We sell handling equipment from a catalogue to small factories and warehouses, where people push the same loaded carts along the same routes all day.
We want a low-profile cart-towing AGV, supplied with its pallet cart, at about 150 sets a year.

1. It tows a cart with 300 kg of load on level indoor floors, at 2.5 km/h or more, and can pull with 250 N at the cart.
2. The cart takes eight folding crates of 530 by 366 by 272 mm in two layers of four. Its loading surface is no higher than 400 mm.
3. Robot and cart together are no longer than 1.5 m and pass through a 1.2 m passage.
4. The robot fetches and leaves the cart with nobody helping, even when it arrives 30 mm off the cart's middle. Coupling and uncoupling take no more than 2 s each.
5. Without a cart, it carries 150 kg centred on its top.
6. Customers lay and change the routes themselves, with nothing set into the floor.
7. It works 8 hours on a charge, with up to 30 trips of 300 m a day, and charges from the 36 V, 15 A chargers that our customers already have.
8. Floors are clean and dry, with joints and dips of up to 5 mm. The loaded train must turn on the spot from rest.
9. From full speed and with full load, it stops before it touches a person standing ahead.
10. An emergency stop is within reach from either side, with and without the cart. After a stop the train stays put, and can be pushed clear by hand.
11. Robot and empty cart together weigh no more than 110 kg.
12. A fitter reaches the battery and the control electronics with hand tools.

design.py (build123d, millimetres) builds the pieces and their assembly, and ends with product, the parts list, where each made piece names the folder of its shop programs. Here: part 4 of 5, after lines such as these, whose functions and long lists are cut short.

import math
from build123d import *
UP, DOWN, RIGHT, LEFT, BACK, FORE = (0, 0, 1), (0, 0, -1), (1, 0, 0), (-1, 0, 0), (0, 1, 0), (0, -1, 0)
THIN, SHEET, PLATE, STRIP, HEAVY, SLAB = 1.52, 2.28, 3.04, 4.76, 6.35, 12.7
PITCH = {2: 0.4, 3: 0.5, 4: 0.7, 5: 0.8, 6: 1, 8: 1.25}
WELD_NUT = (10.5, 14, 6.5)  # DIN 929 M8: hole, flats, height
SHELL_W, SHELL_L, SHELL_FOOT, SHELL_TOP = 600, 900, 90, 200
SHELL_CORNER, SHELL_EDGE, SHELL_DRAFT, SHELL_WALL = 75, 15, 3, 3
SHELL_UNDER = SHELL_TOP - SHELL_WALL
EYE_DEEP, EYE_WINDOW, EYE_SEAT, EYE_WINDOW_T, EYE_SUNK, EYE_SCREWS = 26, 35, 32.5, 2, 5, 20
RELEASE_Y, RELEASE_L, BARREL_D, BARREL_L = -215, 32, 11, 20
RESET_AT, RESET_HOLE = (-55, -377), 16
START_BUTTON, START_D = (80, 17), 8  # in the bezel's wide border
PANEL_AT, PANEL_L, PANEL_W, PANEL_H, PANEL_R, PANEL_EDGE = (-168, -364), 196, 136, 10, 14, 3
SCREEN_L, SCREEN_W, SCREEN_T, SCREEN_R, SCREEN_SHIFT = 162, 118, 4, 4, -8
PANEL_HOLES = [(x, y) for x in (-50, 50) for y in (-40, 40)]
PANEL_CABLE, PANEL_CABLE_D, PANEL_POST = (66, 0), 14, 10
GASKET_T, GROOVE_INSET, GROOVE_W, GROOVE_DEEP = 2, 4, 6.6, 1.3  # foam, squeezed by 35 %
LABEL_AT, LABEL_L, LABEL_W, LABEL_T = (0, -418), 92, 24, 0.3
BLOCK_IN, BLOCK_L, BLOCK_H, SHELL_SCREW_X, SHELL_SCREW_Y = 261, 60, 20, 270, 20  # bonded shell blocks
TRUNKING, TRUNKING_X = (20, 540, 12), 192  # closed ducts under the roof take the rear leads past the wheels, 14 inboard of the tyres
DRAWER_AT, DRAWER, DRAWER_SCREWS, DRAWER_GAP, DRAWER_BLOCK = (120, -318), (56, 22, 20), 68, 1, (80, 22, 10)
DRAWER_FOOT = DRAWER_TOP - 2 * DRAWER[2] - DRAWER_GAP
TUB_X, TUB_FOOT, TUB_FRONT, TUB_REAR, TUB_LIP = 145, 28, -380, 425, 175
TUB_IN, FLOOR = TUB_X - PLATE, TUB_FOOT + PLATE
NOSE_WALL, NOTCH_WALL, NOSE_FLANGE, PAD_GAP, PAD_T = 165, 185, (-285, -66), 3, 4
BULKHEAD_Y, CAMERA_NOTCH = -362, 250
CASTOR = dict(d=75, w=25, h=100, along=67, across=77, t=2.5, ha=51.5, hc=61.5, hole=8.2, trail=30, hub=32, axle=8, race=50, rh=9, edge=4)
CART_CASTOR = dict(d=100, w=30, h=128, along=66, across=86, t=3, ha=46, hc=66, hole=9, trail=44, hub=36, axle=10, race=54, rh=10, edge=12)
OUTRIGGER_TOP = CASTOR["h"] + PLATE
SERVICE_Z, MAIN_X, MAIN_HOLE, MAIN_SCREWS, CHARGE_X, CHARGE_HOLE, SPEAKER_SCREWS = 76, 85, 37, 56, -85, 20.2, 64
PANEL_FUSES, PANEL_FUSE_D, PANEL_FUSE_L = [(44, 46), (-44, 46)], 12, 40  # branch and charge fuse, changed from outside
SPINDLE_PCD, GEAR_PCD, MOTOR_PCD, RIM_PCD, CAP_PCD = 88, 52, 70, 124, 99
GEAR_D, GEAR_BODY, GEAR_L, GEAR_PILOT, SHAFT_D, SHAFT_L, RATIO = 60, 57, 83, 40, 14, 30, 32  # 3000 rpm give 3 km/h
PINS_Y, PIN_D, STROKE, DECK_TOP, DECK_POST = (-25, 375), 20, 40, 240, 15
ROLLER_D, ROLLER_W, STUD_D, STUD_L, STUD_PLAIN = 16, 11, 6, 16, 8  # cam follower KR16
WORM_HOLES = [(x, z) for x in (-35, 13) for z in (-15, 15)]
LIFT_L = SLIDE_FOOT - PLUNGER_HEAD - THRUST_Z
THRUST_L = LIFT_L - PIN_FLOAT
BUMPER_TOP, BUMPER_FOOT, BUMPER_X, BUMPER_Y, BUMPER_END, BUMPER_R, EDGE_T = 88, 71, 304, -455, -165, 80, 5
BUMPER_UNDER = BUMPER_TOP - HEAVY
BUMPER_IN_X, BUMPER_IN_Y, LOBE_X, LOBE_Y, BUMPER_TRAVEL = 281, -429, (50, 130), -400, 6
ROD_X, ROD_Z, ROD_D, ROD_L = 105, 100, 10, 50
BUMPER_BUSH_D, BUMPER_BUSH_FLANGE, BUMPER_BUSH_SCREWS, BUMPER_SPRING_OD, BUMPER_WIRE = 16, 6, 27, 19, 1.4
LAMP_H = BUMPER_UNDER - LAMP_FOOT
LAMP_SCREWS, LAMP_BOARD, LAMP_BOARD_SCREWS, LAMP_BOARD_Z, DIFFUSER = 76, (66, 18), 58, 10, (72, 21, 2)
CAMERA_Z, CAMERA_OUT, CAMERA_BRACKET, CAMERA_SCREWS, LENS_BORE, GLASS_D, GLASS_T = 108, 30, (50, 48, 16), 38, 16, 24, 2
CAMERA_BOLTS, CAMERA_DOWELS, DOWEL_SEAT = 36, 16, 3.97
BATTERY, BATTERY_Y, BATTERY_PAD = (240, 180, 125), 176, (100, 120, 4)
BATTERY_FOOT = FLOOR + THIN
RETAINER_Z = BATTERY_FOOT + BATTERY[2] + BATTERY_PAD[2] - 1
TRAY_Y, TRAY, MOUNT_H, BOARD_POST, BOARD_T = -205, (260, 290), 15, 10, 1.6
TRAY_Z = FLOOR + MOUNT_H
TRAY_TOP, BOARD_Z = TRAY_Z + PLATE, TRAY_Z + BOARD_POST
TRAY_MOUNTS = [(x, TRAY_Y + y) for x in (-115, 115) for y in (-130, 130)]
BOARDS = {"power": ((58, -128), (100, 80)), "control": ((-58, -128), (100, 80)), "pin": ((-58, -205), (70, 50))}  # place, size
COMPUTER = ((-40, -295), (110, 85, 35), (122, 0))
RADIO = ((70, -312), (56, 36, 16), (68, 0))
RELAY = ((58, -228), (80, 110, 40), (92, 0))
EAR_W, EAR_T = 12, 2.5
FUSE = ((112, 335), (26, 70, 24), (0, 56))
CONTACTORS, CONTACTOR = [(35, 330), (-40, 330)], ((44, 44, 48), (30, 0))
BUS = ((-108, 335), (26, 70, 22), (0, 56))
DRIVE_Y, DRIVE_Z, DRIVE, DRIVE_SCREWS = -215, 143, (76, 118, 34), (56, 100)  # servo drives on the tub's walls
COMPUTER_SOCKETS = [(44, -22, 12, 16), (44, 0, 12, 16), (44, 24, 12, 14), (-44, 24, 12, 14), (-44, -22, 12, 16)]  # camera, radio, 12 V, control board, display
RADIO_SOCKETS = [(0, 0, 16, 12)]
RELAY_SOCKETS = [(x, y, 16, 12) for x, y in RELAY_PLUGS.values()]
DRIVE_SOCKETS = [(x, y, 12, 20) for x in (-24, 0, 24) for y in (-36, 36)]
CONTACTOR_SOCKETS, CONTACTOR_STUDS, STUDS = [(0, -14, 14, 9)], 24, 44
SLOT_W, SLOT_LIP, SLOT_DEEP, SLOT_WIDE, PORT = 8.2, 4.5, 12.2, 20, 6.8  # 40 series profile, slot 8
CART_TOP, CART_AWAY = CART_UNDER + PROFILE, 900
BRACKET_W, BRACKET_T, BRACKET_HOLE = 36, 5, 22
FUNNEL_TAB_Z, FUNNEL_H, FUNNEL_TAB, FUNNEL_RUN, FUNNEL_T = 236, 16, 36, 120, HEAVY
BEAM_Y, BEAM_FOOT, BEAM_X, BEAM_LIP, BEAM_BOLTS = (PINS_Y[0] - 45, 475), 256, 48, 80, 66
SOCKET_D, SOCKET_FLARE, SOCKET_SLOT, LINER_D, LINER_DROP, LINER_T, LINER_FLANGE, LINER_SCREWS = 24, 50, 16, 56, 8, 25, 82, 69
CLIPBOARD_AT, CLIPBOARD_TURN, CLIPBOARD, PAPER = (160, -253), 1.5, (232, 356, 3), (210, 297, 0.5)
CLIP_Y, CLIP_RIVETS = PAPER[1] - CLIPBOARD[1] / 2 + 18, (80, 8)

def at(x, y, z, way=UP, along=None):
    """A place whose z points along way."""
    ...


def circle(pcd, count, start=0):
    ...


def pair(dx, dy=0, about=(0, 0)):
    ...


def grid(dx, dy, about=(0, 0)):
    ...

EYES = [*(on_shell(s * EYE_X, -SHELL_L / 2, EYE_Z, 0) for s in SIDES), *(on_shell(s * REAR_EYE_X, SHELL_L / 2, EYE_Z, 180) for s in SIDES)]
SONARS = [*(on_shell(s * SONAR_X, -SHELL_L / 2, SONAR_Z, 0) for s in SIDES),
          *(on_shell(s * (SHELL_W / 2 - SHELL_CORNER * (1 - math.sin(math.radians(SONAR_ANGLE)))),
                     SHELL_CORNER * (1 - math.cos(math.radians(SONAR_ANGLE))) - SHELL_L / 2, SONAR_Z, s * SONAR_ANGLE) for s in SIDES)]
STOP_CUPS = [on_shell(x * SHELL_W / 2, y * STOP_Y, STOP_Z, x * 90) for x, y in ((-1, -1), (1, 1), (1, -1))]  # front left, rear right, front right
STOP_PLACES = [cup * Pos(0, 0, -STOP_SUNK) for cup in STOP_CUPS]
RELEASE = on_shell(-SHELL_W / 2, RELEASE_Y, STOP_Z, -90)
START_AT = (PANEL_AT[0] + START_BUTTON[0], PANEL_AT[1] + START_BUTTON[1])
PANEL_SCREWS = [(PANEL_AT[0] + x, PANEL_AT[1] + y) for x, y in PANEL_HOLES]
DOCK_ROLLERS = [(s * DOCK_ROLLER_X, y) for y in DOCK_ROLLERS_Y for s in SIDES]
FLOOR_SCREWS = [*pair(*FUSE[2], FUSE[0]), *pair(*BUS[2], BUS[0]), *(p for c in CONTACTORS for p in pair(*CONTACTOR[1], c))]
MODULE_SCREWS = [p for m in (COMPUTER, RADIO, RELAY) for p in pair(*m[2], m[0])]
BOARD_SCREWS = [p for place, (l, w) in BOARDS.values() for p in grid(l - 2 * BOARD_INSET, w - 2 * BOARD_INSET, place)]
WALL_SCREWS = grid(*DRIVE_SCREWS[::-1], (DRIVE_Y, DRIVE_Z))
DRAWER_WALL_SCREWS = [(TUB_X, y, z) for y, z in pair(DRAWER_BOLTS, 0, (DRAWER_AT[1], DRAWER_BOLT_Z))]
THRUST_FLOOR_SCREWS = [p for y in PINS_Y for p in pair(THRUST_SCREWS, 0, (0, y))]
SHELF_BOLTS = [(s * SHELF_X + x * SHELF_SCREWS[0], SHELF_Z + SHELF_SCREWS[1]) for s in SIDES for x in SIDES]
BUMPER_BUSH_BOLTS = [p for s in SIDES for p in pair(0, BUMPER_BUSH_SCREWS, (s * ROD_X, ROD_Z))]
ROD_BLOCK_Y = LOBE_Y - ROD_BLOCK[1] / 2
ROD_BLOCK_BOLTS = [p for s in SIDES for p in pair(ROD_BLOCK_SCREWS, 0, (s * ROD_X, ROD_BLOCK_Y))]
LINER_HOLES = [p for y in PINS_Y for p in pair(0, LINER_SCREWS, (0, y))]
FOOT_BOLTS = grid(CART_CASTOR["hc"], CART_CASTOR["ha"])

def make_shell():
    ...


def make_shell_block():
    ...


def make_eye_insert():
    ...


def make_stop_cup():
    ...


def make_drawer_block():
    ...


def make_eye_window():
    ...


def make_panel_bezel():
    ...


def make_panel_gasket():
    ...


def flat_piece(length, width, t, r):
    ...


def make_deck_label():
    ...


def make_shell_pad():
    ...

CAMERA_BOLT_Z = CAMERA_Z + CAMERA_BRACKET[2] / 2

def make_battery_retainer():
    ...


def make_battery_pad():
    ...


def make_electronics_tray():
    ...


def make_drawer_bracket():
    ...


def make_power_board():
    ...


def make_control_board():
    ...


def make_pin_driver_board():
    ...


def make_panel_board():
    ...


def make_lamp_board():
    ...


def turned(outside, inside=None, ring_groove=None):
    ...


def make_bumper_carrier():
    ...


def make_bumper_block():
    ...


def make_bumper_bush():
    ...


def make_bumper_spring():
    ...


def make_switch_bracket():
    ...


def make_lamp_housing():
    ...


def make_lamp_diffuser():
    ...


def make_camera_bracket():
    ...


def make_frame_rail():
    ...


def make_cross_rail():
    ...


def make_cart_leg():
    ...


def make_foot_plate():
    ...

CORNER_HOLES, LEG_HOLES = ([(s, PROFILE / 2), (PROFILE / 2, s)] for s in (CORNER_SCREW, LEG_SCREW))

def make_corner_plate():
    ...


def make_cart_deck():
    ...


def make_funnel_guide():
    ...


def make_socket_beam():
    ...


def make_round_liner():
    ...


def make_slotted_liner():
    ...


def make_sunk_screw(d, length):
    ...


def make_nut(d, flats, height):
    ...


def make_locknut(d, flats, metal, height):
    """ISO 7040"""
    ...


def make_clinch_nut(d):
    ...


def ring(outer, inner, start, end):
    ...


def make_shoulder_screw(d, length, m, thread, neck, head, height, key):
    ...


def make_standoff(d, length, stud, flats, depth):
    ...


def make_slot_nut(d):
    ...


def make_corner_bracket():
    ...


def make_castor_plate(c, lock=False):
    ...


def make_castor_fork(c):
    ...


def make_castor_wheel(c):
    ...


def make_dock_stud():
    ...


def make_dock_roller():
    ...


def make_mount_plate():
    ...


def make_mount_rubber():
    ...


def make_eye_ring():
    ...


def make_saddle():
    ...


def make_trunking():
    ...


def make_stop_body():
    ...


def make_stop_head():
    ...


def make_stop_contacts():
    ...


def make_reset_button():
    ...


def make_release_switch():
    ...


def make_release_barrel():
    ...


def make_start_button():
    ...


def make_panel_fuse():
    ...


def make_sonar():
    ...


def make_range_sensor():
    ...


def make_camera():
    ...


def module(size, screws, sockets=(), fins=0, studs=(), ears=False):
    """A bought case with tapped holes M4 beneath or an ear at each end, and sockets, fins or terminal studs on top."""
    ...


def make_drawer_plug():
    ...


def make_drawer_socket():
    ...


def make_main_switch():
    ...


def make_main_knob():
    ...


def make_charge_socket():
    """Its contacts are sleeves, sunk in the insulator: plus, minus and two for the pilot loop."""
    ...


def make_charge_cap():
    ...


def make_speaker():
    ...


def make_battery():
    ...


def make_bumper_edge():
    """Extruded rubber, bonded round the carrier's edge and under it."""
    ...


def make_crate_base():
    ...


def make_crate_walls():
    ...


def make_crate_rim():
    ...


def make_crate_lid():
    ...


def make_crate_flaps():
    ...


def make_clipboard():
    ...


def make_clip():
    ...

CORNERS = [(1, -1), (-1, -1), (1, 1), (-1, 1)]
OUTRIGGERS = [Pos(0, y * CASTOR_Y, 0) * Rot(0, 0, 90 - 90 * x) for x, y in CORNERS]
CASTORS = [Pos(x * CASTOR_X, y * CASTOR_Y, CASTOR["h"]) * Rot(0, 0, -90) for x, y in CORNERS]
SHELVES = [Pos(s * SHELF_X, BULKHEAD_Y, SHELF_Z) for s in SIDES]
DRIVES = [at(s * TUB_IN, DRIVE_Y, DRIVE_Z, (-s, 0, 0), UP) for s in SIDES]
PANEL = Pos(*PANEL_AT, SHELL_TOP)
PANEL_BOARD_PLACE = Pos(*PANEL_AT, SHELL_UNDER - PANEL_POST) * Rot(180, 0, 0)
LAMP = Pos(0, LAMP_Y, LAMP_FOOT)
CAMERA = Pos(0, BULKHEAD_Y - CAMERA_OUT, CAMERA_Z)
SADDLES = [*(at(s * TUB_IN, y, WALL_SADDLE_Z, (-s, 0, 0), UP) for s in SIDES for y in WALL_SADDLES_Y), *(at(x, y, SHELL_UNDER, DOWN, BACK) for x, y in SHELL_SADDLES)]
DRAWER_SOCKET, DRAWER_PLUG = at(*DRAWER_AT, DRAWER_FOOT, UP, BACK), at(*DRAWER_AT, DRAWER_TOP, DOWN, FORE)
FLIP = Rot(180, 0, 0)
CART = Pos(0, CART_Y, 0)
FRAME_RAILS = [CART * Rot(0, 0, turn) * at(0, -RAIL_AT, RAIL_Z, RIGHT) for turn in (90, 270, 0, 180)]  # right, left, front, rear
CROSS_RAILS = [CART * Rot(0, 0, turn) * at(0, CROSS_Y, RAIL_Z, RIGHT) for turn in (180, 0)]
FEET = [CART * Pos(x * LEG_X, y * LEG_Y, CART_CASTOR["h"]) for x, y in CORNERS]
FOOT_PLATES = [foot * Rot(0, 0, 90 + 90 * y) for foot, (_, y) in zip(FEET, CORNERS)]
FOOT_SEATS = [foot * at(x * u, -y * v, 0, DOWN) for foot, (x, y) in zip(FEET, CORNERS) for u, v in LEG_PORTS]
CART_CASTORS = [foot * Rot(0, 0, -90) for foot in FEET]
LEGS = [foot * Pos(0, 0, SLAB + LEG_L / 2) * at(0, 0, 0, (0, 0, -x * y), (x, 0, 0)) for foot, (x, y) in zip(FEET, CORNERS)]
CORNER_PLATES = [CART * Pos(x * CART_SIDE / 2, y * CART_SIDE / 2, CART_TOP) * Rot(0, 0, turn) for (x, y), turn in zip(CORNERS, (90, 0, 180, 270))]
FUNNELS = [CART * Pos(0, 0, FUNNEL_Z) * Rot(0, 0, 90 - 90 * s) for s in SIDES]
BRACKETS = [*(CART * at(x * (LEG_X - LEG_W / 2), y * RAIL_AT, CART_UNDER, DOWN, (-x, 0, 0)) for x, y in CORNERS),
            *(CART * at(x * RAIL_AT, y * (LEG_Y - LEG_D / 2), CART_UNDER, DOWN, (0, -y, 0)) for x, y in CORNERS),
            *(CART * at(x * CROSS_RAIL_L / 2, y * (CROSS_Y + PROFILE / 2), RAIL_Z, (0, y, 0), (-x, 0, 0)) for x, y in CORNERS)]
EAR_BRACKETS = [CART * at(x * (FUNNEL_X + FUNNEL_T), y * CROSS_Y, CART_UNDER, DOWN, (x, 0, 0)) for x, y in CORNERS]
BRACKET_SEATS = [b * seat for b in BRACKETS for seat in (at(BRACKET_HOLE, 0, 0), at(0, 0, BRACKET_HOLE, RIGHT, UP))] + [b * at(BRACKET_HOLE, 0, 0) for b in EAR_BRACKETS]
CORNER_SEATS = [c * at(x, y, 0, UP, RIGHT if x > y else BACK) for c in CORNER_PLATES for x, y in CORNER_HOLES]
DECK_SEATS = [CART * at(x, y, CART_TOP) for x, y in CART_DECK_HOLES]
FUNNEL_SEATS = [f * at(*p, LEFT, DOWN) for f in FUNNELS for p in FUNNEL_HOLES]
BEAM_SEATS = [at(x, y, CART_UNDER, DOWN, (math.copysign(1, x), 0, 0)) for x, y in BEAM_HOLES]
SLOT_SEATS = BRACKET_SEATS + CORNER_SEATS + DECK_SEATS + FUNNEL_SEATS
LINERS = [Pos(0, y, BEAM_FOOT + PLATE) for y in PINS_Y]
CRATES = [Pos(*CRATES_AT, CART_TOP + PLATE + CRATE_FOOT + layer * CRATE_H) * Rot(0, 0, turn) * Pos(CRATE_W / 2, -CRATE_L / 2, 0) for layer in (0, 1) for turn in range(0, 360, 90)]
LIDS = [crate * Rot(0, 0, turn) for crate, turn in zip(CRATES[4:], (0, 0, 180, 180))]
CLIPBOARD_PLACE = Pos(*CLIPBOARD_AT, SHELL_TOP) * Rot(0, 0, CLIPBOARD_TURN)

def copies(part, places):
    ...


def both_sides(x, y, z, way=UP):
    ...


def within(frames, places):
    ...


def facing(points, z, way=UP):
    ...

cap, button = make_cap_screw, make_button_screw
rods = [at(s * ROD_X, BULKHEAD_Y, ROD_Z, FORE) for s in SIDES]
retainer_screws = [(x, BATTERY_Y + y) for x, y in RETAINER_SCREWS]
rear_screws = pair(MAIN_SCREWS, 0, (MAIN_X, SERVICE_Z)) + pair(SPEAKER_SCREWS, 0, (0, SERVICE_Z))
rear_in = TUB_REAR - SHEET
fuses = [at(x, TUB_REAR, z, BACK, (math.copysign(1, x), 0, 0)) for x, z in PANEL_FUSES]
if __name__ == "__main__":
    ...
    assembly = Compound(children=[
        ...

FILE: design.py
        *copies(make_dock_stud(), facing(DOCK_ROLLERS, DECK_TOP)),  # Dock roller stud
        *copies(make_dock_roller(), facing(DOCK_ROLLERS, DECK_TOP)),  # Dock roller
        *copies(make_locknut(6, 10, 5.2, 7), facing(DOCK_ROLLERS, DECK_TOP - PLATE, DOWN)),  # Dock roller nut

        Location((0, 0, BUMPER_UNDER)) * make_bumper_carrier(),  # Bumper carrier-1
        Location() * make_bumper_edge(),  # Bumper edge-1
        *copies(make_bumper_block(), both_sides(ROD_X, ROD_BLOCK_Y, BUMPER_TOP)),  # Bumper block
        *copies(cap(5, 16), facing(ROD_BLOCK_BOLTS, BUMPER_UNDER, DOWN)),  # Bumper block screw
        *copies(make_bumper_bush(), rods),  # Bumper bush
        *copies(button(4, 8), [at(x, BULKHEAD_Y + SHEET, z, BACK) for x, z in BUMPER_BUSH_BOLTS]),  # Bumper bush screw
        *copies(make_bumper_spring(), within(rods, [Pos(0, 0, BUMPER_BUSH_FLANGE)])),  # Bumper spring
        *copies(make_shoulder_screw(ROD_D, ROD_L, 8, 13, 2.8, 16, 7, 5), both_sides(ROD_X, LOBE_Y, ROD_Z, BACK)),  # Bumper rod
        *copies(make_switch_bracket(), SHELVES),  # Switch bracket
        *copies(button(4, 6), [at(x, BULKHEAD_Y - THIN, z, FORE) for x, z in SHELF_BOLTS]),  # Switch bracket screw
        *copies(make_clinch_nut(4), [at(x, BULKHEAD_Y + SHEET, z, BACK) for x, z in SHELF_BOLTS]),  # Switch bracket nut
        LAMP * make_lamp_housing(),  # Lamp housing-1
        LAMP * Pos(0, 0, LAMP_BOARD_Z) * FLIP * make_lamp_board(),  # Lamp board-1
        LAMP * make_lamp_diffuser(),  # Lamp diffuser-1
        *copies(ring(4, 3, -4, 0), within([LAMP], facing(pair(LAMP_BOARD_SCREWS), LAMP_BOARD_Z, DOWN) + facing(pair(LAMP_SCREWS), LAMP_H))),  # Lamp insert
        *copies(button(3, 6), within([LAMP], facing(pair(LAMP_BOARD_SCREWS), LAMP_BOARD_Z - BOARD_T, DOWN))),  # Lamp board screw
        *copies(button(3, 12), within([LAMP], facing(pair(LAMP_SCREWS), LAMP_H + HEAVY))),  # Lamp screw
        CAMERA * make_camera_bracket(),  # Camera bracket-1
        CAMERA * turned([(GLASS_D, 0), (GLASS_D, GLASS_T)]),  # Camera window-1
        CAMERA * Pos(0, 0, CAMERA_BRACKET[2]) * make_camera(),  # Camera-1
        *copies(cap(3, 10), within([CAMERA], facing(pair(CAMERA_SCREWS), CAMERA_BRACKET[2] + 3))),  # Camera screw
        *copies(turned([(4, 0, 0.4), (4, 10, 0.4)]), [at(x, BULKHEAD_Y - 7, CAMERA_BOLT_Z, BACK) for x, _ in pair(CAMERA_DOWELS)]),  # Camera dowel
        *copies(cap(4, 10), [at(x, BULKHEAD_Y + SHEET, CAMERA_BOLT_Z, BACK) for x, _ in pair(CAMERA_BOLTS)]),  # Camera bracket screw

        Location((0, BATTERY_Y, BATTERY_FOOT)) * make_battery(),  # Battery-1
        Location((0, BATTERY_Y, RETAINER_Z)) * make_battery_retainer(),  # Battery retainer-1
        Location((0, BATTERY_Y, RETAINER_Z - BATTERY_PAD[2])) * make_battery_pad(),  # Battery pad-1
        *copies(cap(5, 8), facing(retainer_screws, RETAINER_Z + SHEET)),  # Retainer screw
        Location((0, 0, TRAY_Z)) * make_electronics_tray(),  # Electronics tray-1
        *copies(make_mount_rubber(), facing(TRAY_MOUNTS, FLOOR)),  # Mount rubber
        *copies(make_mount_plate(), facing(TRAY_MOUNTS, FLOOR) + facing(TRAY_MOUNTS, TRAY_Z, DOWN)),  # Mount plate
        *copies(button(4, 8), facing(TRAY_MOUNTS, TUB_FOOT, DOWN)),  # Mount screw
        *copies(button(4, 8), facing(TRAY_MOUNTS, TRAY_TOP)),  # Tray screw
        *copies(ring(4.2, 3, 0, BOARD_POST), facing(BOARD_SCREWS, TRAY_Z)),  # Board standoff
        Location((*BOARDS["power"][0], BOARD_Z)) * make_power_board(),  # Power board-1
        Location((*BOARDS["control"][0], BOARD_Z)) * make_control_board(),  # Control board-1
        Location((*BOARDS["pin"][0], BOARD_Z)) * make_pin_driver_board(),  # Pin driver board-1
        *copies(button(3, 6), facing(BOARD_SCREWS, BOARD_Z + BOARD_T)),  # Board screw
        Location((*COMPUTER[0], TRAY_TOP)) * module(COMPUTER[1], pair(*COMPUTER[2]), COMPUTER_SOCKETS, fins=10, ears=True),  # Vision computer-1
        Location((*RADIO[0], TRAY_TOP)) * module(RADIO[1], pair(*RADIO[2]), RADIO_SOCKETS, ears=True),  # Wireless module-1
        Location((*RELAY[0], TRAY_TOP)) * module(RELAY[1], pair(*RELAY[2]), RELAY_SOCKETS, ears=True),  # Safety relay-1
        *copies(make_clinch_nut(4), facing(MODULE_SCREWS, TRAY_Z, DOWN)),  # Module nut
        *copies(button(4, 8), facing(MODULE_SCREWS, TRAY_TOP + EAR_T)),  # Module screw
        *copies(module(DRIVE, grid(*DRIVE_SCREWS), DRIVE_SOCKETS), DRIVES),  # Servo drive
        *copies(button(4, 8), [place for y, z in WALL_SCREWS for place in both_sides(TUB_X, y, z, RIGHT)]),  # Servo drive screw
        Location((*DRAWER_AT, DRAWER_FOOT)) * make_drawer_bracket(),  # Drawer bracket-1
        *copies(make_clinch_nut(4), within([DRAWER_SOCKET], facing(pair(DRAWER_SCREWS), -SHEET, DOWN)) + [at(TUB_IN - SHEET, y, z, LEFT) for _, y, z in DRAWER_WALL_SCREWS]),  # Drawer nut
        *copies(button(4, 10), [at(*p, RIGHT) for p in DRAWER_WALL_SCREWS]),  # Drawer bracket screw
        DRAWER_SOCKET * make_drawer_socket(),  # Drawer socket-1
        *copies(button(4, 10), within([DRAWER_SOCKET, DRAWER_PLUG], facing(pair(DRAWER_SCREWS), EAR_T))),  # Drawer screw
        Location((*FUSE[0], FLOOR)) * module(FUSE[1], pair(*FUSE[2]), studs=pair(0, STUDS)),  # Fuse holder-1
        fuses[0] * make_panel_fuse(),  # Branch fuse holder-1
        fuses[1] * make_panel_fuse(),  # Charge fuse holder-1
        *copies(make_nut(PANEL_FUSE_D, 14, 3), within(fuses, [at(0, 0, -SHEET, DOWN)])),  # Fuse holder nut
        *copies(make_saddle(), SADDLES),  # Wire saddle
        Location((*BUS[0], FLOOR)) * module(BUS[1], pair(*BUS[2]), studs=[(0, 0), *pair(0, STUDS)]),  # Return bar-1
        *copies(module(CONTACTOR[0], pair(*CONTACTOR[1]), CONTACTOR_SOCKETS, studs=pair(CONTACTOR_STUDS, 0, (0, 9))), facing(CONTACTORS, FLOOR)),  # Contactor
        *copies(button(4, 8), facing(FLOOR_SCREWS, TUB_FOOT, DOWN)),  # Floor screw
        at(MAIN_X, rear_in, SERVICE_Z, BACK) * make_main_switch(),  # Main switch-1
        at(MAIN_X, rear_in, SERVICE_Z, BACK) * make_main_knob(),  # Main switch knob-1
        at(0, rear_in, SERVICE_Z, BACK) * make_speaker(),  # Speaker-1
        *copies(button(4, 8), [at(x, TUB_REAR, z, BACK) for x, z in rear_screws]),  # Rear screw
        at(CHARGE_X, rear_in, SERVICE_Z, BACK) * make_charge_socket(),  # Charge socket-1
        at(CHARGE_X, TUB_REAR, SERVICE_Z, BACK) * make_nut(20, 23, 2),  # Charge socket nut-1
        at(CHARGE_X, rear_in, SERVICE_Z, BACK) * make_charge_cap(),  # Charge socket cap-1

        Location() * make_shell(),  # Shell-1
        *copies(make_shell_pad(), both_sides((TUB_X + TUB_LIP) / 2 + 3, sum(NOSE_FLANGE) / 2, SHELL_UNDER - PAD_GAP)),  # Shell pad
        *copies(make_shell_block(), within(OUTRIGGERS, [Pos(BLOCK_IN, 0, OUTRIGGER_TOP)])),  # Shell block
        *copies(ring(6, 5, -8, 0), within(OUTRIGGERS, facing(pair(0, 2 * SHELL_SCREW_Y, (SHELL_SCREW_X, 0)), OUTRIGGER_TOP, DOWN))),  # Shell insert
        *copies(button(5, 12), within(OUTRIGGERS, facing(pair(0, 2 * SHELL_SCREW_Y, (SHELL_SCREW_X, 0)), CASTOR["h"], DOWN))),  # Shell screw
        DRAWER_PLUG * FLIP * make_drawer_block(),  # Drawer block-1
        *copies(ring(5, 4, -8, 0), within([DRAWER_PLUG], facing(pair(DRAWER_SCREWS), 0))),  # Drawer insert
        DRAWER_PLUG * make_drawer_plug(),  # Drawer plug-1
        *copies(make_trunking(), both_sides(TRUNKING_X, 0, SHELL_UNDER, DOWN)),  # Trunking
        *copies(make_eye_insert(), EYES),  # Eye insert
        *copies(make_eye_ring(), EYES),  # Eye O-ring
        *copies(make_eye_window(), within(EYES, [Pos(0, 0, -EYE_SUNK - EYE_WINDOW_T)])),  # Eye window
        *copies(make_range_sensor(), within(EYES, [Pos(0, 0, 2.5 - EYE_DEEP)])),  # Range sensor
        *copies(button(3, 8), within(EYES, facing(pair(EYE_SCREWS), -EYE_DEEP, DOWN))),  # Range sensor screw
        *copies(make_sonar(), SONARS),  # Ultrasonic sensor
        *copies(make_stop_cup(), STOP_CUPS),  # Stop cup
        *copies(make_stop_body(), STOP_PLACES),  # Stop button
        *copies(make_stop_head(), STOP_PLACES),  # Stop button head
        *copies(ring(29, 22, -SHELL_WALL - 6, -SHELL_WALL), STOP_PLACES),  # Stop button nut
        *copies(make_stop_contacts(), STOP_PLACES),  # Stop button contacts
        RELEASE * make_release_switch(),  # Brake release switch-1
        RELEASE * make_release_barrel(),  # Brake release barrel-1
        RELEASE * Pos(0, 0, -SHELL_WALL - 3) * make_nut(RESET_HOLE - 0.2, 19, 3),  # Brake release nut-1
        Location((*START_AT, SHELL_TOP + PANEL_H)) * make_start_button(),  # Start button-1
        Location((*START_AT, SHELL_UNDER - 2)) * make_nut(START_D, 11, 2),  # Start button nut-1
        Location((*RESET_AT, SHELL_TOP)) * make_reset_button(),  # Reset button-1
        Location((*RESET_AT, SHELL_UNDER - 3)) * make_nut(RESET_HOLE - 0.2, 19, 3),  # Reset button nut-1
        PANEL * Pos(0, 0, GROOVE_DEEP - GASKET_T) * make_panel_gasket(),  # Panel gasket-1
        PANEL * make_panel_bezel(),  # Panel bezel-1
        PANEL * Pos(SCREEN_SHIFT, 0, PANEL_H - SCREEN_T) * flat_piece(SCREEN_L, SCREEN_W, SCREEN_T, SCREEN_R),  # Touch display-1
        *copies(ring(4, 3, -4, 0), within([PANEL], facing(PANEL_HOLES, 0, DOWN))),  # Panel insert
        *copies(make_standoff(3, PANEL_POST, 8, 5.5, 6), facing(PANEL_SCREWS, SHELL_UNDER, DOWN)),  # Panel standoff
        PANEL_BOARD_PLACE * make_panel_board(),  # Panel board-1
        *copies(button(3, 6), facing(PANEL_SCREWS, SHELL_UNDER - PANEL_POST - BOARD_T, DOWN)),  # Panel board screw
        Location((*LABEL_AT, SHELL_TOP)) * make_deck_label(),  # Deck label-1
        CLIPBOARD_PLACE * make_clipboard(),  # Clipboard-1
        CLIPBOARD_PLACE * Pos(0, (PAPER[1] - CLIPBOARD[1]) / 2 + 4, CLIPBOARD[2]) * flat_piece(*PAPER, 0.5),  # Clipboard sheet-1
        CLIPBOARD_PLACE * Pos(0, CLIP_Y, CLIPBOARD[2]) * make_clip(),  # Clipboard clip-1

        *copies(make_frame_rail(), FRAME_RAILS),  # Frame rail
        *copies(make_cross_rail(), CROSS_RAILS),  # Cross rail
        *copies(make_cart_leg(), LEGS),  # Cart leg
        *copies(make_slot_nut(6), within(SLOT_SEATS, [Pos(0, 0, -SLOT_LIP)])),  # Slot nut
        *copies(make_slot_nut(8), within(BEAM_SEATS, [Pos(0, 0, -SLOT_LIP)])),  # Beam nut
        *copies(make_corner_bracket(), BRACKETS + EAR_BRACKETS),  # Corner bracket
        *copies(button(6, 16), within(BRACKET_SEATS, [Pos(0, 0, BRACKET_T)])),  # Bracket screw
        *copies(make_corner_plate(), CORNER_PLATES),  # Corner plate
        CART * Pos(0, 0, CART_TOP) * make_cart_deck(),  # Cart deck-1
        *copies(button(6, 14), within(CORNER_SEATS + DECK_SEATS, [Pos(0, 0, PLATE)])),  # Top screw
        *copies(button(8, 60), within(CORNER_PLATES, facing(LEG_HOLES, PLATE))),  # Leg screw
        *copies(make_funnel_guide(), FUNNELS),  # Funnel guide
        *copies(button(6, 16), within(FUNNEL_SEATS, [Pos(0, 0, FUNNEL_T)])),  # Funnel screw
        *copies(button(6, 12), within(EAR_BRACKETS, [at(BRACKET_T, 0, BRACKET_HOLE, RIGHT)])),  # Funnel ear screw
        Location() * make_socket_beam(),  # Socket beam-1
        *copies(button(8, 14), within(BEAM_SEATS, [Pos(0, 0, PLATE)])),  # Beam screw
        LINERS[0] * make_round_liner(),  # Round liner-1
        LINERS[1] * make_slotted_liner(),  # Slotted liner-1
        *copies(button(5, 40), facing(LINER_HOLES, BEAM_FOOT, DOWN)),  # Liner screw
        *copies(ring(10, 5.3, 0, 1), facing(LINER_HOLES, BEAM_FOOT + PLATE + LINER_T)),  # Liner washer
        *copies(make_locknut(5, 8, 4.7, 6.2), facing(LINER_HOLES, BEAM_FOOT + PLATE + LINER_T + 1)),  # Liner nut
        *copies(make_foot_plate(), FOOT_PLATES),  # Foot plate
        *copies(make_sunk_screw(8, 30), FOOT_SEATS),  # Foot screw
        *copies(make_castor_plate(CART_CASTOR, lock=True), [foot * Rot(0, 0, -90 * x) for foot, (x, _) in zip(FEET, CORNERS)]),  # Cart castor plate
        *copies(make_castor_fork(CART_CASTOR), CART_CASTORS),  # Cart castor fork
        *copies(make_castor_wheel(CART_CASTOR), CART_CASTORS),  # Cart castor wheel
        *copies(button(8, 14), within(FEET, facing(FOOT_BOLTS, -CART_CASTOR["t"], DOWN))),  # Cart castor screw
        *copies(make_crate_base(), CRATES),  # Crate base
        *copies(make_crate_walls(), CRATES),  # Crate walls
        *copies(make_crate_rim(), CRATES),  # Crate rim
        *copies(make_crate_lid(), LIDS),  # Crate lid
        *copies(make_crate_flaps(), LIDS),  # Crate flaps
    ])


    # ------------------------------------------------------------ product

    def of(piece, *numbers):
        return [f"{piece}-{n}" for n in numbers]

    def run(piece, count, k=0):
        """The k-th run of so many copies."""
        return of(piece, *range(k * count + 1, (k + 1) * count + 1))

    def nth(k, *pieces):
        return [f"{piece}-{k + 1}" for piece in pieces]

    def made(folder, material, finish, **more):
        return {"folder": folder, "material": material, "finish": finish, **more}

    def bought(name, material, finish, grams, threads=None, **more):
        return {"bought": name, "material": material, "finish": finish, "grams": grams, **({"threads": threads} if threads else {}), **more}

    def thread(male, d, z0, z1, points=((0, 0),), pitch=None):
        return [{"male": male, "d": d, "pitch": pitch or PITCH[d], "from": [x, y, z0], "to": [x, y, z1]} for x, y in points]

    def point(place, x=0, y=0, z=0):
        return [round(v, 2) for v in (place * Pos(x, y, z)).position]

    def way_of(place, way=UP):
        return [round(v, 5) for v in (place * Pos(*way)).position - place.position]

    def put(names, way, travel):
        return {"put": [names] if isinstance(names, str) else names, "from": list(way), "travel": travel}

    def group(name, first, *steps):
        return {"group": name, "steps": [{"put": [first] if isinstance(first, str) else first}, *steps]}

    def joined(first, second, kind):
        return [[a, second if isinstance(second, str) else second[k * len(second) // len(first)], kind] for k, a in enumerate(first)]

    STEEL, SHEET_AL, BAR_AL = "mild steel S235", "aluminium 5052-H32", "aluminium 6061-T6"
    castor = "equipment swivel castor, polyurethane wheel 75 x 25, plate 77 x 67, 75 kg"
    # Hard, crowned wheels and a long trail let the tyres turn the loaded cart from rest: swivelling and rolling all castors takes 55 N m, and the tyres' grip gives 61 to 69
    cart_castor = "equipment swivel castor with swivel lock, crowned polyamide wheel 100 x 30, 75 Shore D, on ball bearings, plate 86 x 66, 150 kg"
    gearhead = "planetary gearbox 60, 32:1, 40 N m, shaft 14, for a 60 mm servo flange"
    servo = "brushless servo motor 36 V 200 W, 0.64 N m, 3000 rpm, 7.5 A, with 24 V 1.3 N m spring brake and 2500-line encoder"
    bearing = "ball bearing 6814-2RS, 70 x 90 x 10"
    worm = "self-locking worm gear motor 24 V 25 W, 290:1, 21 rpm, 4.9 N m, D shaft 8 mm"
    follower = "stud cam follower KR16, 16 x 11, M6"
    dock_roller = "stud guide roller 35 x 11, acetal tyre on a ball bearing, M6, hexagon collar 12 high"
    switch = "roller lever microswitch 20 x 10, 5 A, changeover, solder tags"
    buffer = "rubber bump stop 15 x 15, stud M4 x 6"
    mount = "rubber vibration mount 15 x 15, tapped M4 at both ends"
    stop = "mushroom emergency stop switch, 22 mm hole, twist release, 2 NC 6 A"
    isolator = "battery isolator switch 48 V 100 A, with detents"
    reset = "momentary push button 16 mm, 24 V 2 A, 1 NO"
    release = "key switch 16 mm, 24 V 2 A, 2 NO, two detents, key trapped when on"
    crate = "folding crate 530 x 366 x 272"
    crate_lid = "lid for a folding crate 530 x 366"
    clipboard = "clipboard A4 with its sheet"
    # Every screw that has no locknut is set with medium threadlocker, but for those of deck, shell and modules, which come out for service.
    standard = {
        "ISO4762 M2x12": ["Switch screw"], "ISO4762 M3x10": ["Camera screw"], "ISO4762 M4x10": ["Camera bracket screw"],
        "ISO4762 M4x16": ["Servo screw", "Hub cap screw"], "ISO4762 M5x8": ["Retainer screw"], "ISO4762 M5x14": ["Gearhead screw", "Pin guide screw"],
        "ISO4762 M5x16": ["Spigot screw", "Bumper block screw"], "ISO4762 M5x20": ["Rim screw", "Guide screw"],
        "ISO4762 M6x14": ["Spindle screw"], "ISO4762 M8x16": ["Carrier screw"],
        "ISO7380 M3x6": ["Board screw", "Lamp board screw", "Panel board screw"], "ISO7380 M3x8": ["Range sensor screw"], "ISO7380 M3x12": ["Lamp screw"],
        "ISO7380 M4x6": ["Switch bracket screw"], "ISO7380 M4x10": ["Thrust post screw", "Drawer screw", "Drawer bracket screw"],
        "ISO7380 M4x8": ["Worm screw", "Tray screw", "Module screw", "Servo drive screw", "Floor screw", "Rear screw", "Mount screw", "Bumper bush screw"],
        "ISO7380 M5x12": ["Shell screw"], "ISO7380 M5x40": ["Liner screw"], "ISO7380 M6x12": ["Deck screw", "Funnel ear screw"], "ISO7380 M6x14": ["Top screw"], "ISO7380 M6x16": ["Bracket screw", "Funnel screw"],
        "ISO7380 M8x12": ["Castor screw"], "ISO7380 M8x14": ["Cart castor screw", "Beam screw"], "ISO7380 M8x60": ["Leg screw"], "ISO10642 M8x30": ["Foot screw"],
        "ISO4026 M6x8": ["Crank set screw"], "ISO4017 M6x30": ["Adjuster screw"], "ISO4017 M6x80": ["Thrust bolt"], "ISO4032 M6": ["Adjuster locknut", "Follower nut"], "ISO7040 M6": ["Dock roller nut"],
        "ISO2338 4x10": ["Camera dowel"], "CLINCH M5": ["Retainer nut"], "CLINCH M6": ["Frame nut", "Adjuster nut"], "STANDOFF M3x10": ["Board standoff"],
        "ISO4032 M2": ["Switch nut"], "ISO7040 M5": ["Liner nut"], "ISO7089 M5": ["Liner washer"], "CLINCH M4": ["Switch bracket nut", "Module nut", "Drawer nut"],
        "INSERT M3x4": ["Lamp insert", "Panel insert"], "INSERT M4x8": ["Drawer insert"], "INSERT M5x8": ["Shell insert"],
    }
    pieces = {
        "Tub": made("tub", STEEL, "black paint"),
        "Front bulkhead": made("front_bulkhead", STEEL, "black paint"),
        "Rear bulkhead": made("rear_bulkhead", STEEL, "black paint"),
        "Outrigger": made("outrigger", STEEL, "black paint"),
        "Battery tray": made("battery_tray", STEEL, "black paint"),
        "Battery retainer": made("battery_retainer", STEEL, "zinc steel"),
        "Battery pad": made("battery_pad", "foam", "black foam"),
        "Electronics tray": made("electronics_tray", SHEET_AL, "aluminium"),
        "Right carrier": made("right_carrier", STEEL, "zinc steel"),
        "Left carrier": made("left_carrier", STEEL, "zinc steel"),
        "Right arm": made("right_arm", STEEL, "zinc steel"),
        "Left arm": made("left_arm", STEEL, "zinc steel"),
        "Pivot tube": made("pivot_tube", STEEL, "zinc steel"),
        "Pivot pin": made("pivot_pin", "alloy steel 42CrMo4", "nickel"),
        "Spring cap": made("spring_cap", "free-cutting steel 11SMnPb30", "zinc steel"),
        "Spring spigot": made("spring_spigot", "aluminium 6061-T6", "aluminium"),
        "Suspension spring": made("suspension_spring", "spring steel", "blackened steel"),
        "Spindle": made("spindle", "alloy steel 42CrMo4", "blackened steel"),
        "Hub": made("hub", BAR_AL, "black anodised aluminium"),
        "Bearing spacer": made("bearing_spacer", BAR_AL, "aluminium"),
        "Inner spacer": made("inner_spacer", BAR_AL, "aluminium"),
        "Hub cover": made("hub_cover", "PET", "black plastic"),
        "Clamp ring": made("clamp_ring", BAR_AL, "aluminium"),
        "Hub cap": made("hub_cap", "steel C45", "blackened steel"),
        "Rim": made("rim", BAR_AL, "aluminium"),
        "Tyre": made("tyre", "TPU", "#e0641e plastic"),
        "Coupling frame": made("coupling_frame", STEEL, "zinc steel"),
        "Nut plate": made("nut_plate", STEEL, "zinc steel"),
        "Coupling pin": made("coupling_pin", "bearing steel 100Cr6", "ground steel"),
        "Pin block": made("pin_block", BAR_AL, "aluminium"),
        "Crank": made("crank", "steel C45", "blackened steel"),
        "Lift spring": made("lift_spring", "spring steel", "blackened steel"),
        "Deck": made("deck", SHEET_AL, "black paint"),
        "Pin guide": made("pin_guide", BAR_AL, "aluminium"),
        "Switch cam": made("switch_cam", SHEET_AL, "aluminium"),
        "Thrust spring": made("thrust_spring", "spring steel", "blackened steel"),
        "Thrust post": made("thrust_post", BAR_AL, "aluminium"),
        "Thrust plunger": made("thrust_plunger", "acetal (POM)", "white plastic"),
        "Wiper ring": made("wiper_ring", "felt", "grey felt"),
        "Bumper carrier": made("bumper_carrier", SHEET_AL, "aluminium"),
        "Bumper block": made("bumper_block", BAR_AL, "black anodised aluminium"),
        "Bumper bush": made("bumper_bush", "phosphor bronze", "bronze"),
        "Bumper spring": made("bumper_spring", "spring steel", "blackened steel"),
        "Switch bracket": made("switch_bracket", STEEL, "zinc steel"),
        "Lamp housing": made("lamp_housing", "PA12", "black plastic"),
        "Lamp diffuser": made("lamp_diffuser", "acrylic", "clear"),
        "Camera bracket": made("camera_bracket", BAR_AL, "black anodised aluminium"),
        "Shell": made("shell", "ABS", "#c81e28 plastic"),
        "Shell block": made("shell_block", "ABS", "black plastic"),
        "Drawer block": made("drawer_block", "ABS", "black plastic"),
        "Drawer bracket": made("drawer_bracket", STEEL, "zinc steel"),
        "Shell pad": made("shell_pad", "foam", "black foam"),
        "Eye insert": made("eye_insert", "PA12", "black plastic"),
        "Stop cup": made("stop_cup", "PA12", "yellow plastic"),
        "Eye window": made("eye_window", "acrylic", "#101012 plastic"),
        "Panel bezel": made("panel_bezel", "PC", "black plastic"),
        "Panel gasket": made("panel_gasket", "foam", "black foam"),
        "Deck label": made("deck_label", "PET", "#e8a020 plastic"),
        "Power board": made("power_board", "FR4", "green"),
        "Control board": made("control_board", "FR4", "green"),
        "Pin driver board": made("pin_driver_board", "FR4", "green"),
        "Panel board": made("panel_board", "FR4", "green"),
        "Lamp board": made("lamp_board", "FR4", "white"),
        "Frame rail": made("frame_rail", "aluminium 6063-T6", "aluminium"),
        "Cross rail": made("cross_rail", "aluminium 6063-T6", "aluminium"),
        "Cart leg": made("cart_leg", "aluminium 6063-T6", "aluminium"),
        "Foot plate": made("foot_plate", BAR_AL, "aluminium"),
        "Corner plate": made("corner_plate", SHEET_AL, "aluminium"),
        "Cart deck": made("cart_deck", BAR_AL, "aluminium"),
        "Funnel guide": made("funnel_guide", STEEL, "dark grey paint"),
        "Socket beam": made("socket_beam", STEEL, "zinc steel"),
        "Round liner": made("round_liner", "acetal (POM)", "white plastic"),
        "Slotted liner": made("slotted_liner", "acetal (POM)", "white plastic"),

        **{piece: {"bought": size} for size, names in standard.items() for piece in names},
        **{piece: bought("hexagon weld nut M8, DIN 929", "mild steel", "black paint", 6, thread(False, 8, WELD_NUT[2], -0.9)) for piece in ("Castor nut", "Carrier nut")},
        "Castor plate": bought(castor, "zinc steel", "zinc steel", 153),
        "Castor fork": bought(castor, "zinc steel", "zinc steel", 194),
        "Castor wheel": bought(castor, "rubber", "dark grey plastic", 87),
        "Cart castor plate": bought(cart_castor, "zinc steel", "zinc steel", 214),
        "Cart castor fork": bought(cart_castor, "zinc steel", "zinc steel", 304),
        "Cart castor wheel": bought(cart_castor, "pa6", "black plastic", 198),
        "Dock roller stud": bought(dock_roller, "steel", "steel", 17, thread(True, 6, 0, -14)),
        "Dock roller": bought(dock_roller, "acetal (POM)", "white plastic", 20),
        "Pivot shim": bought("shim ring 12 x 18 x 1, steel, DIN 988", "steel", "bright steel", 1.1),
        "Pin circlip": bought("shaft circlip DIN 471 16 x 1, groove 15.2 x 1.1", "spring steel", "blackened spring steel", 0.7, flexible=True),
        "Grommet": bought("rubber grommet for a 20 mm hole, 20 x 15, 2 mm panel", "rubber", "black rubber", 2, flexible=True),
        "Eye O-ring": bought("O-ring 41 x 1.5, NBR 70", "rubber", "black rubber", 0.3, flexible=True),
        "Pivot bush": bought("flanged composite bush 12 x 14 x 12, flange 20", "mild steel strip with sintered bronze and PTFE lining", "tin-plated steel", 4.9),
        "Pivot circlip": bought("shaft circlip DIN 471 12 x 1, groove 11.5 x 1.1", "spring steel", "blackened spring steel", 0.5, flexible=True),
        "Wire saddle": bought("self-adhesive nylon wire saddle 35 x 18", "pa6", "white plastic", 2),
        "Trunking": bought("self-adhesive PVC mini trunking 20 x 12 with snap-on lid, 540 long", "PVC", "white plastic", 45),
        "Thrust washer": bought("large washer ISO 7093 M6, 18 x 1.6", "zinc steel", "zinc steel", 2.8),
        "Drawer plug": bought("blind-mate drawer connector, plug with guide pins, 36 ways, 60 V 3 A, side outlet", "pbt", "black plastic", 40),
        "Drawer socket": bought("blind-mate drawer connector, socket with floating insert, 36 ways, 60 V 3 A, side outlet", "pbt", "black plastic", 35),
        "Spindle circlip": bought("shaft circlip DIN 471 70 x 2.5, groove 67 x 2.65", "spring steel", "blackened spring steel", 22, flexible=True),
        "Buffer stud": bought(buffer, "zinc steel", "zinc steel", 2.7, thread(True, 4, 0, -6)),
        "Buffer rubber": bought(buffer, "rubber", "black rubber", 2.8),
        "Gearhead housing": bought(gearhead, "steel", "blackened steel", 720, thread(False, 5, 0, -10, circle(GEAR_PCD, 4, 45)) + thread(False, 4, -GEAR_L, 10 - GEAR_L, circle(MOTOR_PCD, 4, 45))),
        "Gearhead output": bought(gearhead, "steel", "steel", 300),
        "Gearhead input": bought(gearhead, "steel", "steel", 80),
        "Wheel key": bought("round-ended shaft key 5 x 5 x 20, DIN 6885", "steel C45", "bright steel", 3.7),
        "Servo stator": bought(servo, "aluminium", "black paint", 640),
        "Servo rotor": bought(servo, "steel", "steel", 280),
        "Servo brake": bought(servo, "steel", "dark grey paint", 400),
        "Servo encoder": bought(servo, "pa6", "black plastic", 80),
        "Hub seal": bought("rotary shaft seal 80 x 100 x 10, type A, nbr", "rubber", "black rubber", 62),
        "Bearing inner ring": bought(bearing, "bearing steel", "ground steel", 58),
        "Bearing outer ring": bought(bearing, "bearing steel", "ground steel", 76),

        "Worm gearbox": bought(worm, "zinc alloy", "zinc alloy", 230, thread(False, 4, 0, -6, WORM_HOLES)),
        "Worm motor": bought(worm, "nickel steel", "nickel", 160),
        "Worm shaft": bought(worm, "steel", "steel", 19),
        "Follower stud": bought(follower, "bearing steel", "blackened steel", 8, thread(True, STUD_D, -STUD_PLAIN, -STUD_L)),
        "Follower roller": bought(follower, "bearing steel", "ground steel", 12),
        "Pin bush": bought("wrapped composite bush 20 x 23 x 15", "mild steel strip with sintered bronze and PTFE lining", "tin-plated steel", 11),
        "Guide sleeve": bought("round spacer 8 x 5.2 x 5, steel", "steel", "bright steel", 1.1),
        "Bumper rod": bought("shoulder screw 10 x 50, M8, ISO 7379, 12.9", "alloy steel 12.9", "blackened steel", 45, thread(True, 8, -2.8, -13)),
        "Switch case": bought(switch, "pbt", "black plastic", 1.6),
        "Switch lever": bought(switch, "stainless steel 301", "stainless steel", 0.25),
        "Cart sensor": bought("photoelectric sensor M18, diffuse, 5 V 25 mA, 300 mm", "brass", "nickel", 45, thread(True, 18, -36, 13, pitch=1)),
        "Cart sensor nut": bought("thin nut M18 x 1", "brass", "nickel", 8, thread(False, 18, 0, 4, pitch=1)),
        "Deck standoff": bought("male-female hexagon standoff M6 x 15 + 10, 10 across flats, steel", "zinc steel", "zinc steel", 10, thread(True, 6, 0, -10) + thread(False, 6, DECK_POST, DECK_POST - 12)),
        "Panel standoff": bought("male-female hexagon standoff M3 x 10 + 8, 5.5 across flats, brass", "brass", "brass", 2.3, thread(True, 3, 0, -8) + thread(False, 3, PANEL_POST, PANEL_POST - 6)),
        "Bumper edge": bought("EPDM bumper edge profile 15 x 8, self-adhesive, 1.15 m", "rubber EPDM", "black rubber", 125),
        "Camera": bought("global-shutter USB camera 5 V 1 W, with M12 wide-angle lens", "aluminium", "black paint", 45),
        "Camera window": bought("glass disc 24 x 2", "glass", "clear", 2.3),
        "Battery": bought("lithium-ion battery pack 36 V 42 Ah, 40 A, with protection board and thermistor", "ABS", "dark blue plastic", 8400),
        "Mount rubber": bought(mount, "rubber", "black rubber", 2.4),
        "Mount plate": bought(mount, "zinc steel", "zinc steel", 2.3, thread(False, 4, 0, 5.5)),
        "Vision computer": bought("fanless vision computer 12 V 15 W", "aluminium", "black paint", 450),
        "Wireless module": bought("wireless LAN module, USB 5 V 2 W", "ABS", "white plastic", 30),
        "Safety relay": bought("configurable two-channel safety relay 24 V 6 W, 20 inputs, 2 speed inputs, 4 NO 6 A, 8 safe outputs 0.5 A, 2 signal and 2 test pulse outputs",
                               "pa6", "yellow plastic", 350),
        "Servo drive": bought("servo drive 24 to 50 V, 10 A, 30 A peak, CAN, with 24 V logic supply, quick-stop input, encoder repeat, brake output and 24 V brake release input",
                              "aluminium", "dark grey paint", 300, thread(False, 4, 0, 8, grid(*DRIVE_SCREWS))),
        "Fuse holder": bought("fuse holder with MIDI fuse 58 V 40 A", "pa6", "red plastic", 55, thread(False, 4, 0, 8, pair(*FUSE[2]))),
        **{f"{name} fuse holder": bought(f"panel fuse holder with fuse 6.3 x 32, 125 V DC {amps} A", "pa6", "black plastic", 12, thread(True, PANEL_FUSE_D, -12, 0, pitch=1))
           for name, amps in (("Branch", 7.5), ("Charge", 20))},
        "Fuse holder nut": bought("panel nut M12 x 1", "brass", "nickel", 1.4, thread(False, PANEL_FUSE_D, 0, 3, pitch=1)),
        "Return bar": bought("bus bar 100 A, three studs, on an insulating base", "pa6", "black plastic", 70, thread(False, 4, 0, 8, pair(*BUS[2]))),
        "Contactor": bought("DC contactor 48 V 50 A, coil 24 V 3 W", "pa6", "grey plastic", 190, thread(False, 4, 0, 8, pair(*CONTACTOR[1]))),
        "Main switch": bought(isolator, "pa6", "black plastic", 130, thread(False, 4, 0, -8, pair(MAIN_SCREWS))),
        "Main switch knob": bought(isolator, "pa6", "red plastic", 14),
        "Speaker": bought("cased loudspeaker 52 mm, 8 ohm, 3 W", "ABS", "black plastic", 70, thread(False, 4, 0, -7, pair(SPEAKER_SCREWS))),
        "Charge socket": bought("round panel socket M20, 4 finger-safe female contacts, keyed, 60 V 20 A", "zinc alloy, nickel plated", "nickel", 19, thread(True, 20, 0, 13, pitch=1)),
        "Charge socket nut": bought("panel nut M20 x 1", "brass", "nickel", 2.4, thread(False, 20, 0, 2, pitch=1)),
        "Charge socket cap": bought("screw cap for a panel socket M20 x 1", "pa6", "black plastic", 2.5, thread(False, 20, 6, 13, pitch=1)),
        "Range sensor": bought("safety time-of-flight sensor 24 V 2 W, 90 x 6 degree fan, 2 m, six shaped fields on four select lines, two OSSD outputs",
                               "ABS", "black plastic", 14, thread(False, 3, 0, 7, pair(EYE_SCREWS))),
        "Ultrasonic sensor": bought("flush ultrasonic sensor 18 mm, 5 V 0.1 W", "pbt", "#1c1416 plastic", 9),
        "Stop button": bought(stop, "pa6", "yellow plastic", 14, thread(True, 22, -13, -0.5, pitch=1.5)),
        "Stop button head": bought(stop, "pa6", "red plastic", 14),
        "Stop button nut": bought(stop, "pa6", "grey plastic", 4, thread(False, 22, -SHELL_WALL - 6, -SHELL_WALL, pitch=1.5)),
        "Stop button contacts": bought(stop, "pa6", "grey plastic", 28),
        "Reset button": bought(reset, "stainless steel", "stainless steel", 14, thread(True, RESET_HOLE - 0.2, -18, 0, pitch=1)),
        "Brake release switch": bought(release, "brass", "nickel", 18, thread(True, RESET_HOLE - 0.2, 6 - RELEASE_L, 0, pitch=1)),
        "Brake release barrel": bought(release, "brass", "nickel", 14),
        **{piece: bought("panel nut M16 x 1", "brass", "nickel", 2.5, thread(False, RESET_HOLE - 0.2, 0, 3, pitch=1)) for piece in ("Reset button nut", "Brake release nut")},
        "Start button": bought("momentary push button 8 mm, 24 V 1 A, 1 NO", "stainless steel", "stainless steel", 6, thread(True, START_D, -19, 0, pitch=0.75)),
        "Start button nut": bought("panel nut M8 x 0.75", "brass", "nickel", 0.9, thread(False, START_D, 0, 2, pitch=0.75)),
        "Touch display": bought("USB touch display 8 inch with controller, 5 V 3 W", "glass", "#8fa8f0 plastic", 170),
        "Slot nut": bought("T-slot nut for profile, slot 8, M6, drop-in with ball, steel", "mild steel", "zinc steel", 13.8, thread(False, 6, 1.2, -6.4)),
        "Beam nut": bought("T-slot nut for profile, slot 8, M8, drop-in with ball, steel", "mild steel", "zinc steel", 12.6, thread(False, 8, 1.2, -6.4)),
        "Corner bracket": bought("die-cast corner bracket 40 x 40, slot 8", "aluminium A380", "aluminium", 45),
        "Crate base": bought(crate, "PP", "#2030d0 plastic", 520, prop=True),
        "Crate walls": bought(crate, "PP", "#b4b4dc plastic", 700, prop=True),
        "Crate rim": bought(crate, "PP", "#2030d0 plastic", 330, prop=True),
        "Crate lid": bought(crate_lid, "PP", "#2468dc plastic", 240, prop=True),
        "Crate flaps": bought(crate_lid, "PP", "#dcdcf0 plastic", 260, prop=True),
        "Clipboard": bought(clipboard, "PS", "black plastic", 250, prop=True),
        "Clipboard sheet": bought(clipboard, "paper", "white paper", 20, prop=True),
        "Clipboard clip": bought(clipboard, "steel", "chrome", 35, prop=True),
    }

    HANDS, ENDS = ("right", "left"), ("front", "rear")
    PLACES = ("front right", "front left", "rear right", "rear left")
    PIN_SPRINGS = {"Thrust spring-1": THRUST_L, "Lift spring-1": LIFT_L}
    LEVER_NAMES = ("front up switch", "front down switch", "rear up switch", "rear down switch", "right bumper switch", "left bumper switch")
    bodies, joints, joins, stops, couples, followers, springs, drives, order = {"chassis": ["Tub-1"]}, [], [], [], [], [], [], [], []

    def joint(name, kind, on, copies_moved, place, axis, **more):
        bodies[name] = copies_moved
        joints.append({"name": name, "type": kind, "on": on, "moves": name, "at": list(place), "axis": list(axis), **more})

    def castors(name, piece, on, places, c):
        for k, place in enumerate(places):
            joint(f"{PLACES[k]} {name} fork", "hinge", on, nth(k, f"{piece} fork"), point(place), UP)
            joint(f"{PLACES[k]} {name} wheel", "hinge", f"{PLACES[k]} {name} fork", nth(k, f"{piece} wheel"), point(place, -c["trail"], 0, c["d"] / 2 - c["h"]), RIGHT)

    # Chassis: MIG fillet welds, and spot welds under the battery tray; it is powder coated as one, with its threads plugged
    joins += joined(["Front bulkhead-1", "Rear bulkhead-1", "Battery tray-1", *run("Outrigger", 4)], "Tub-1", "weld")
    joins += joined(run("Castor nut", 16), run("Outrigger", 4), "weld") + joined(run("Carrier nut", 8), "Tub-1", "weld")
    joins += joined(run("Frame nut", 8), "Tub-1", "press") + joined(run("Retainer nut", 3), "Battery tray-1", "press") + joined(run("Switch bracket nut", 4), "Front bulkhead-1", "press")
    order += [{"put": ["Tub-1"]}, put(run("Carrier nut", 4), LEFT, 15), put(run("Carrier nut", 4, 1), RIGHT, 15), put(run("Frame nut", 8), DOWN, 15),
              group("battery tray", "Battery tray-1", put(run("Retainer nut", 3), DOWN, 10)), put("@battery tray", UP, 200),
              group("front bulkhead", "Front bulkhead-1", put(run("Switch bracket nut", 4), BACK, 10)), put("@front bulkhead", FORE, 30), put("Rear bulkhead-1", BACK, 20)]
    for k, (x, y) in enumerate(CORNERS):
        order += [group(f"{PLACES[k]} outrigger", f"Outrigger-{k + 1}", put(run("Castor nut", 4, k), UP, 70)), put(f"@{PLACES[k]} outrigger", (x, 0, 0), 30)]
    castors("castor", "Castor", "chassis", CASTORS, CASTOR)
    order += [*(put(nth(k, "Castor plate", "Castor fork", "Castor wheel"), DOWN, 80) for k in range(4)), put(run("Castor screw", 16), DOWN, 15)]

    # Electronics
    joins += joined(run("Board standoff", 12) + run("Module nut", 6), "Electronics tray-1", "press") + joined(run("Wire saddle", 6), "Tub-1", "glue")
    joint("main switch", "hinge", "chassis", ["Main switch knob-1"], (MAIN_X, rear_in, SERVICE_Z), BACK, range=[0, 90], holds_by=["Main switch knob-1", "Main switch-1"])
    order += [put(["Main switch-1", "Main switch knob-1"], FORE, 30), put("Speaker-1", FORE, 20), put(run("Rear screw", 4), BACK, 12),
              put("Charge socket-1", FORE, 20), put("Charge socket nut-1", BACK, 15), put("Charge socket cap-1", BACK, 15),
              put(["Branch fuse holder-1", "Charge fuse holder-1"], BACK, 45), put(run("Fuse holder nut", 2), FORE, 42),
              *(group(f"{end} cartridge", f"Thrust post-{k + 1}", put(spring, UP, 95), put(nth(k, "Thrust plunger"), UP, 70), put(nth(k, "Thrust washer"), UP, 55), put(nth(k, "Thrust bolt"), UP, 130))
                for k, (end, spring) in enumerate(zip(ENDS, PIN_SPRINGS))),
              *(put(f"@{end} cartridge", UP, 200) for end in ENDS), put(run("Thrust post screw", len(THRUST_FLOOR_SCREWS)), DOWN, 15),
              put(["Fuse holder-1", "Return bar-1", *run("Contactor", 2)], UP, 200), put(run("Floor screw", len(FLOOR_SCREWS)), DOWN, 12),
              put(run("Wire saddle", 3), LEFT, 15), put(run("Wire saddle", 3, 1), RIGHT, 15),
              *(put([f"Mount rubber-{k}", f"Mount plate-{k}", f"Mount plate-{k + 4}"], UP, 200) for k in range(1, 5)), put(run("Mount screw", 4), DOWN, 10),
              group("electronics", "Electronics tray-1", put(run("Board standoff", 12) + run("Module nut", 6), DOWN, 15),
                    put(["Power board-1", "Control board-1", "Pin driver board-1", "Vision computer-1", "Wireless module-1", "Safety relay-1"], UP, 40),
                    put(run("Board screw", 12), UP, 10), put(run("Module screw", 6), UP, 12)),
              put("@electronics", UP, 200), put(run("Tray screw", 4), UP, 12)]
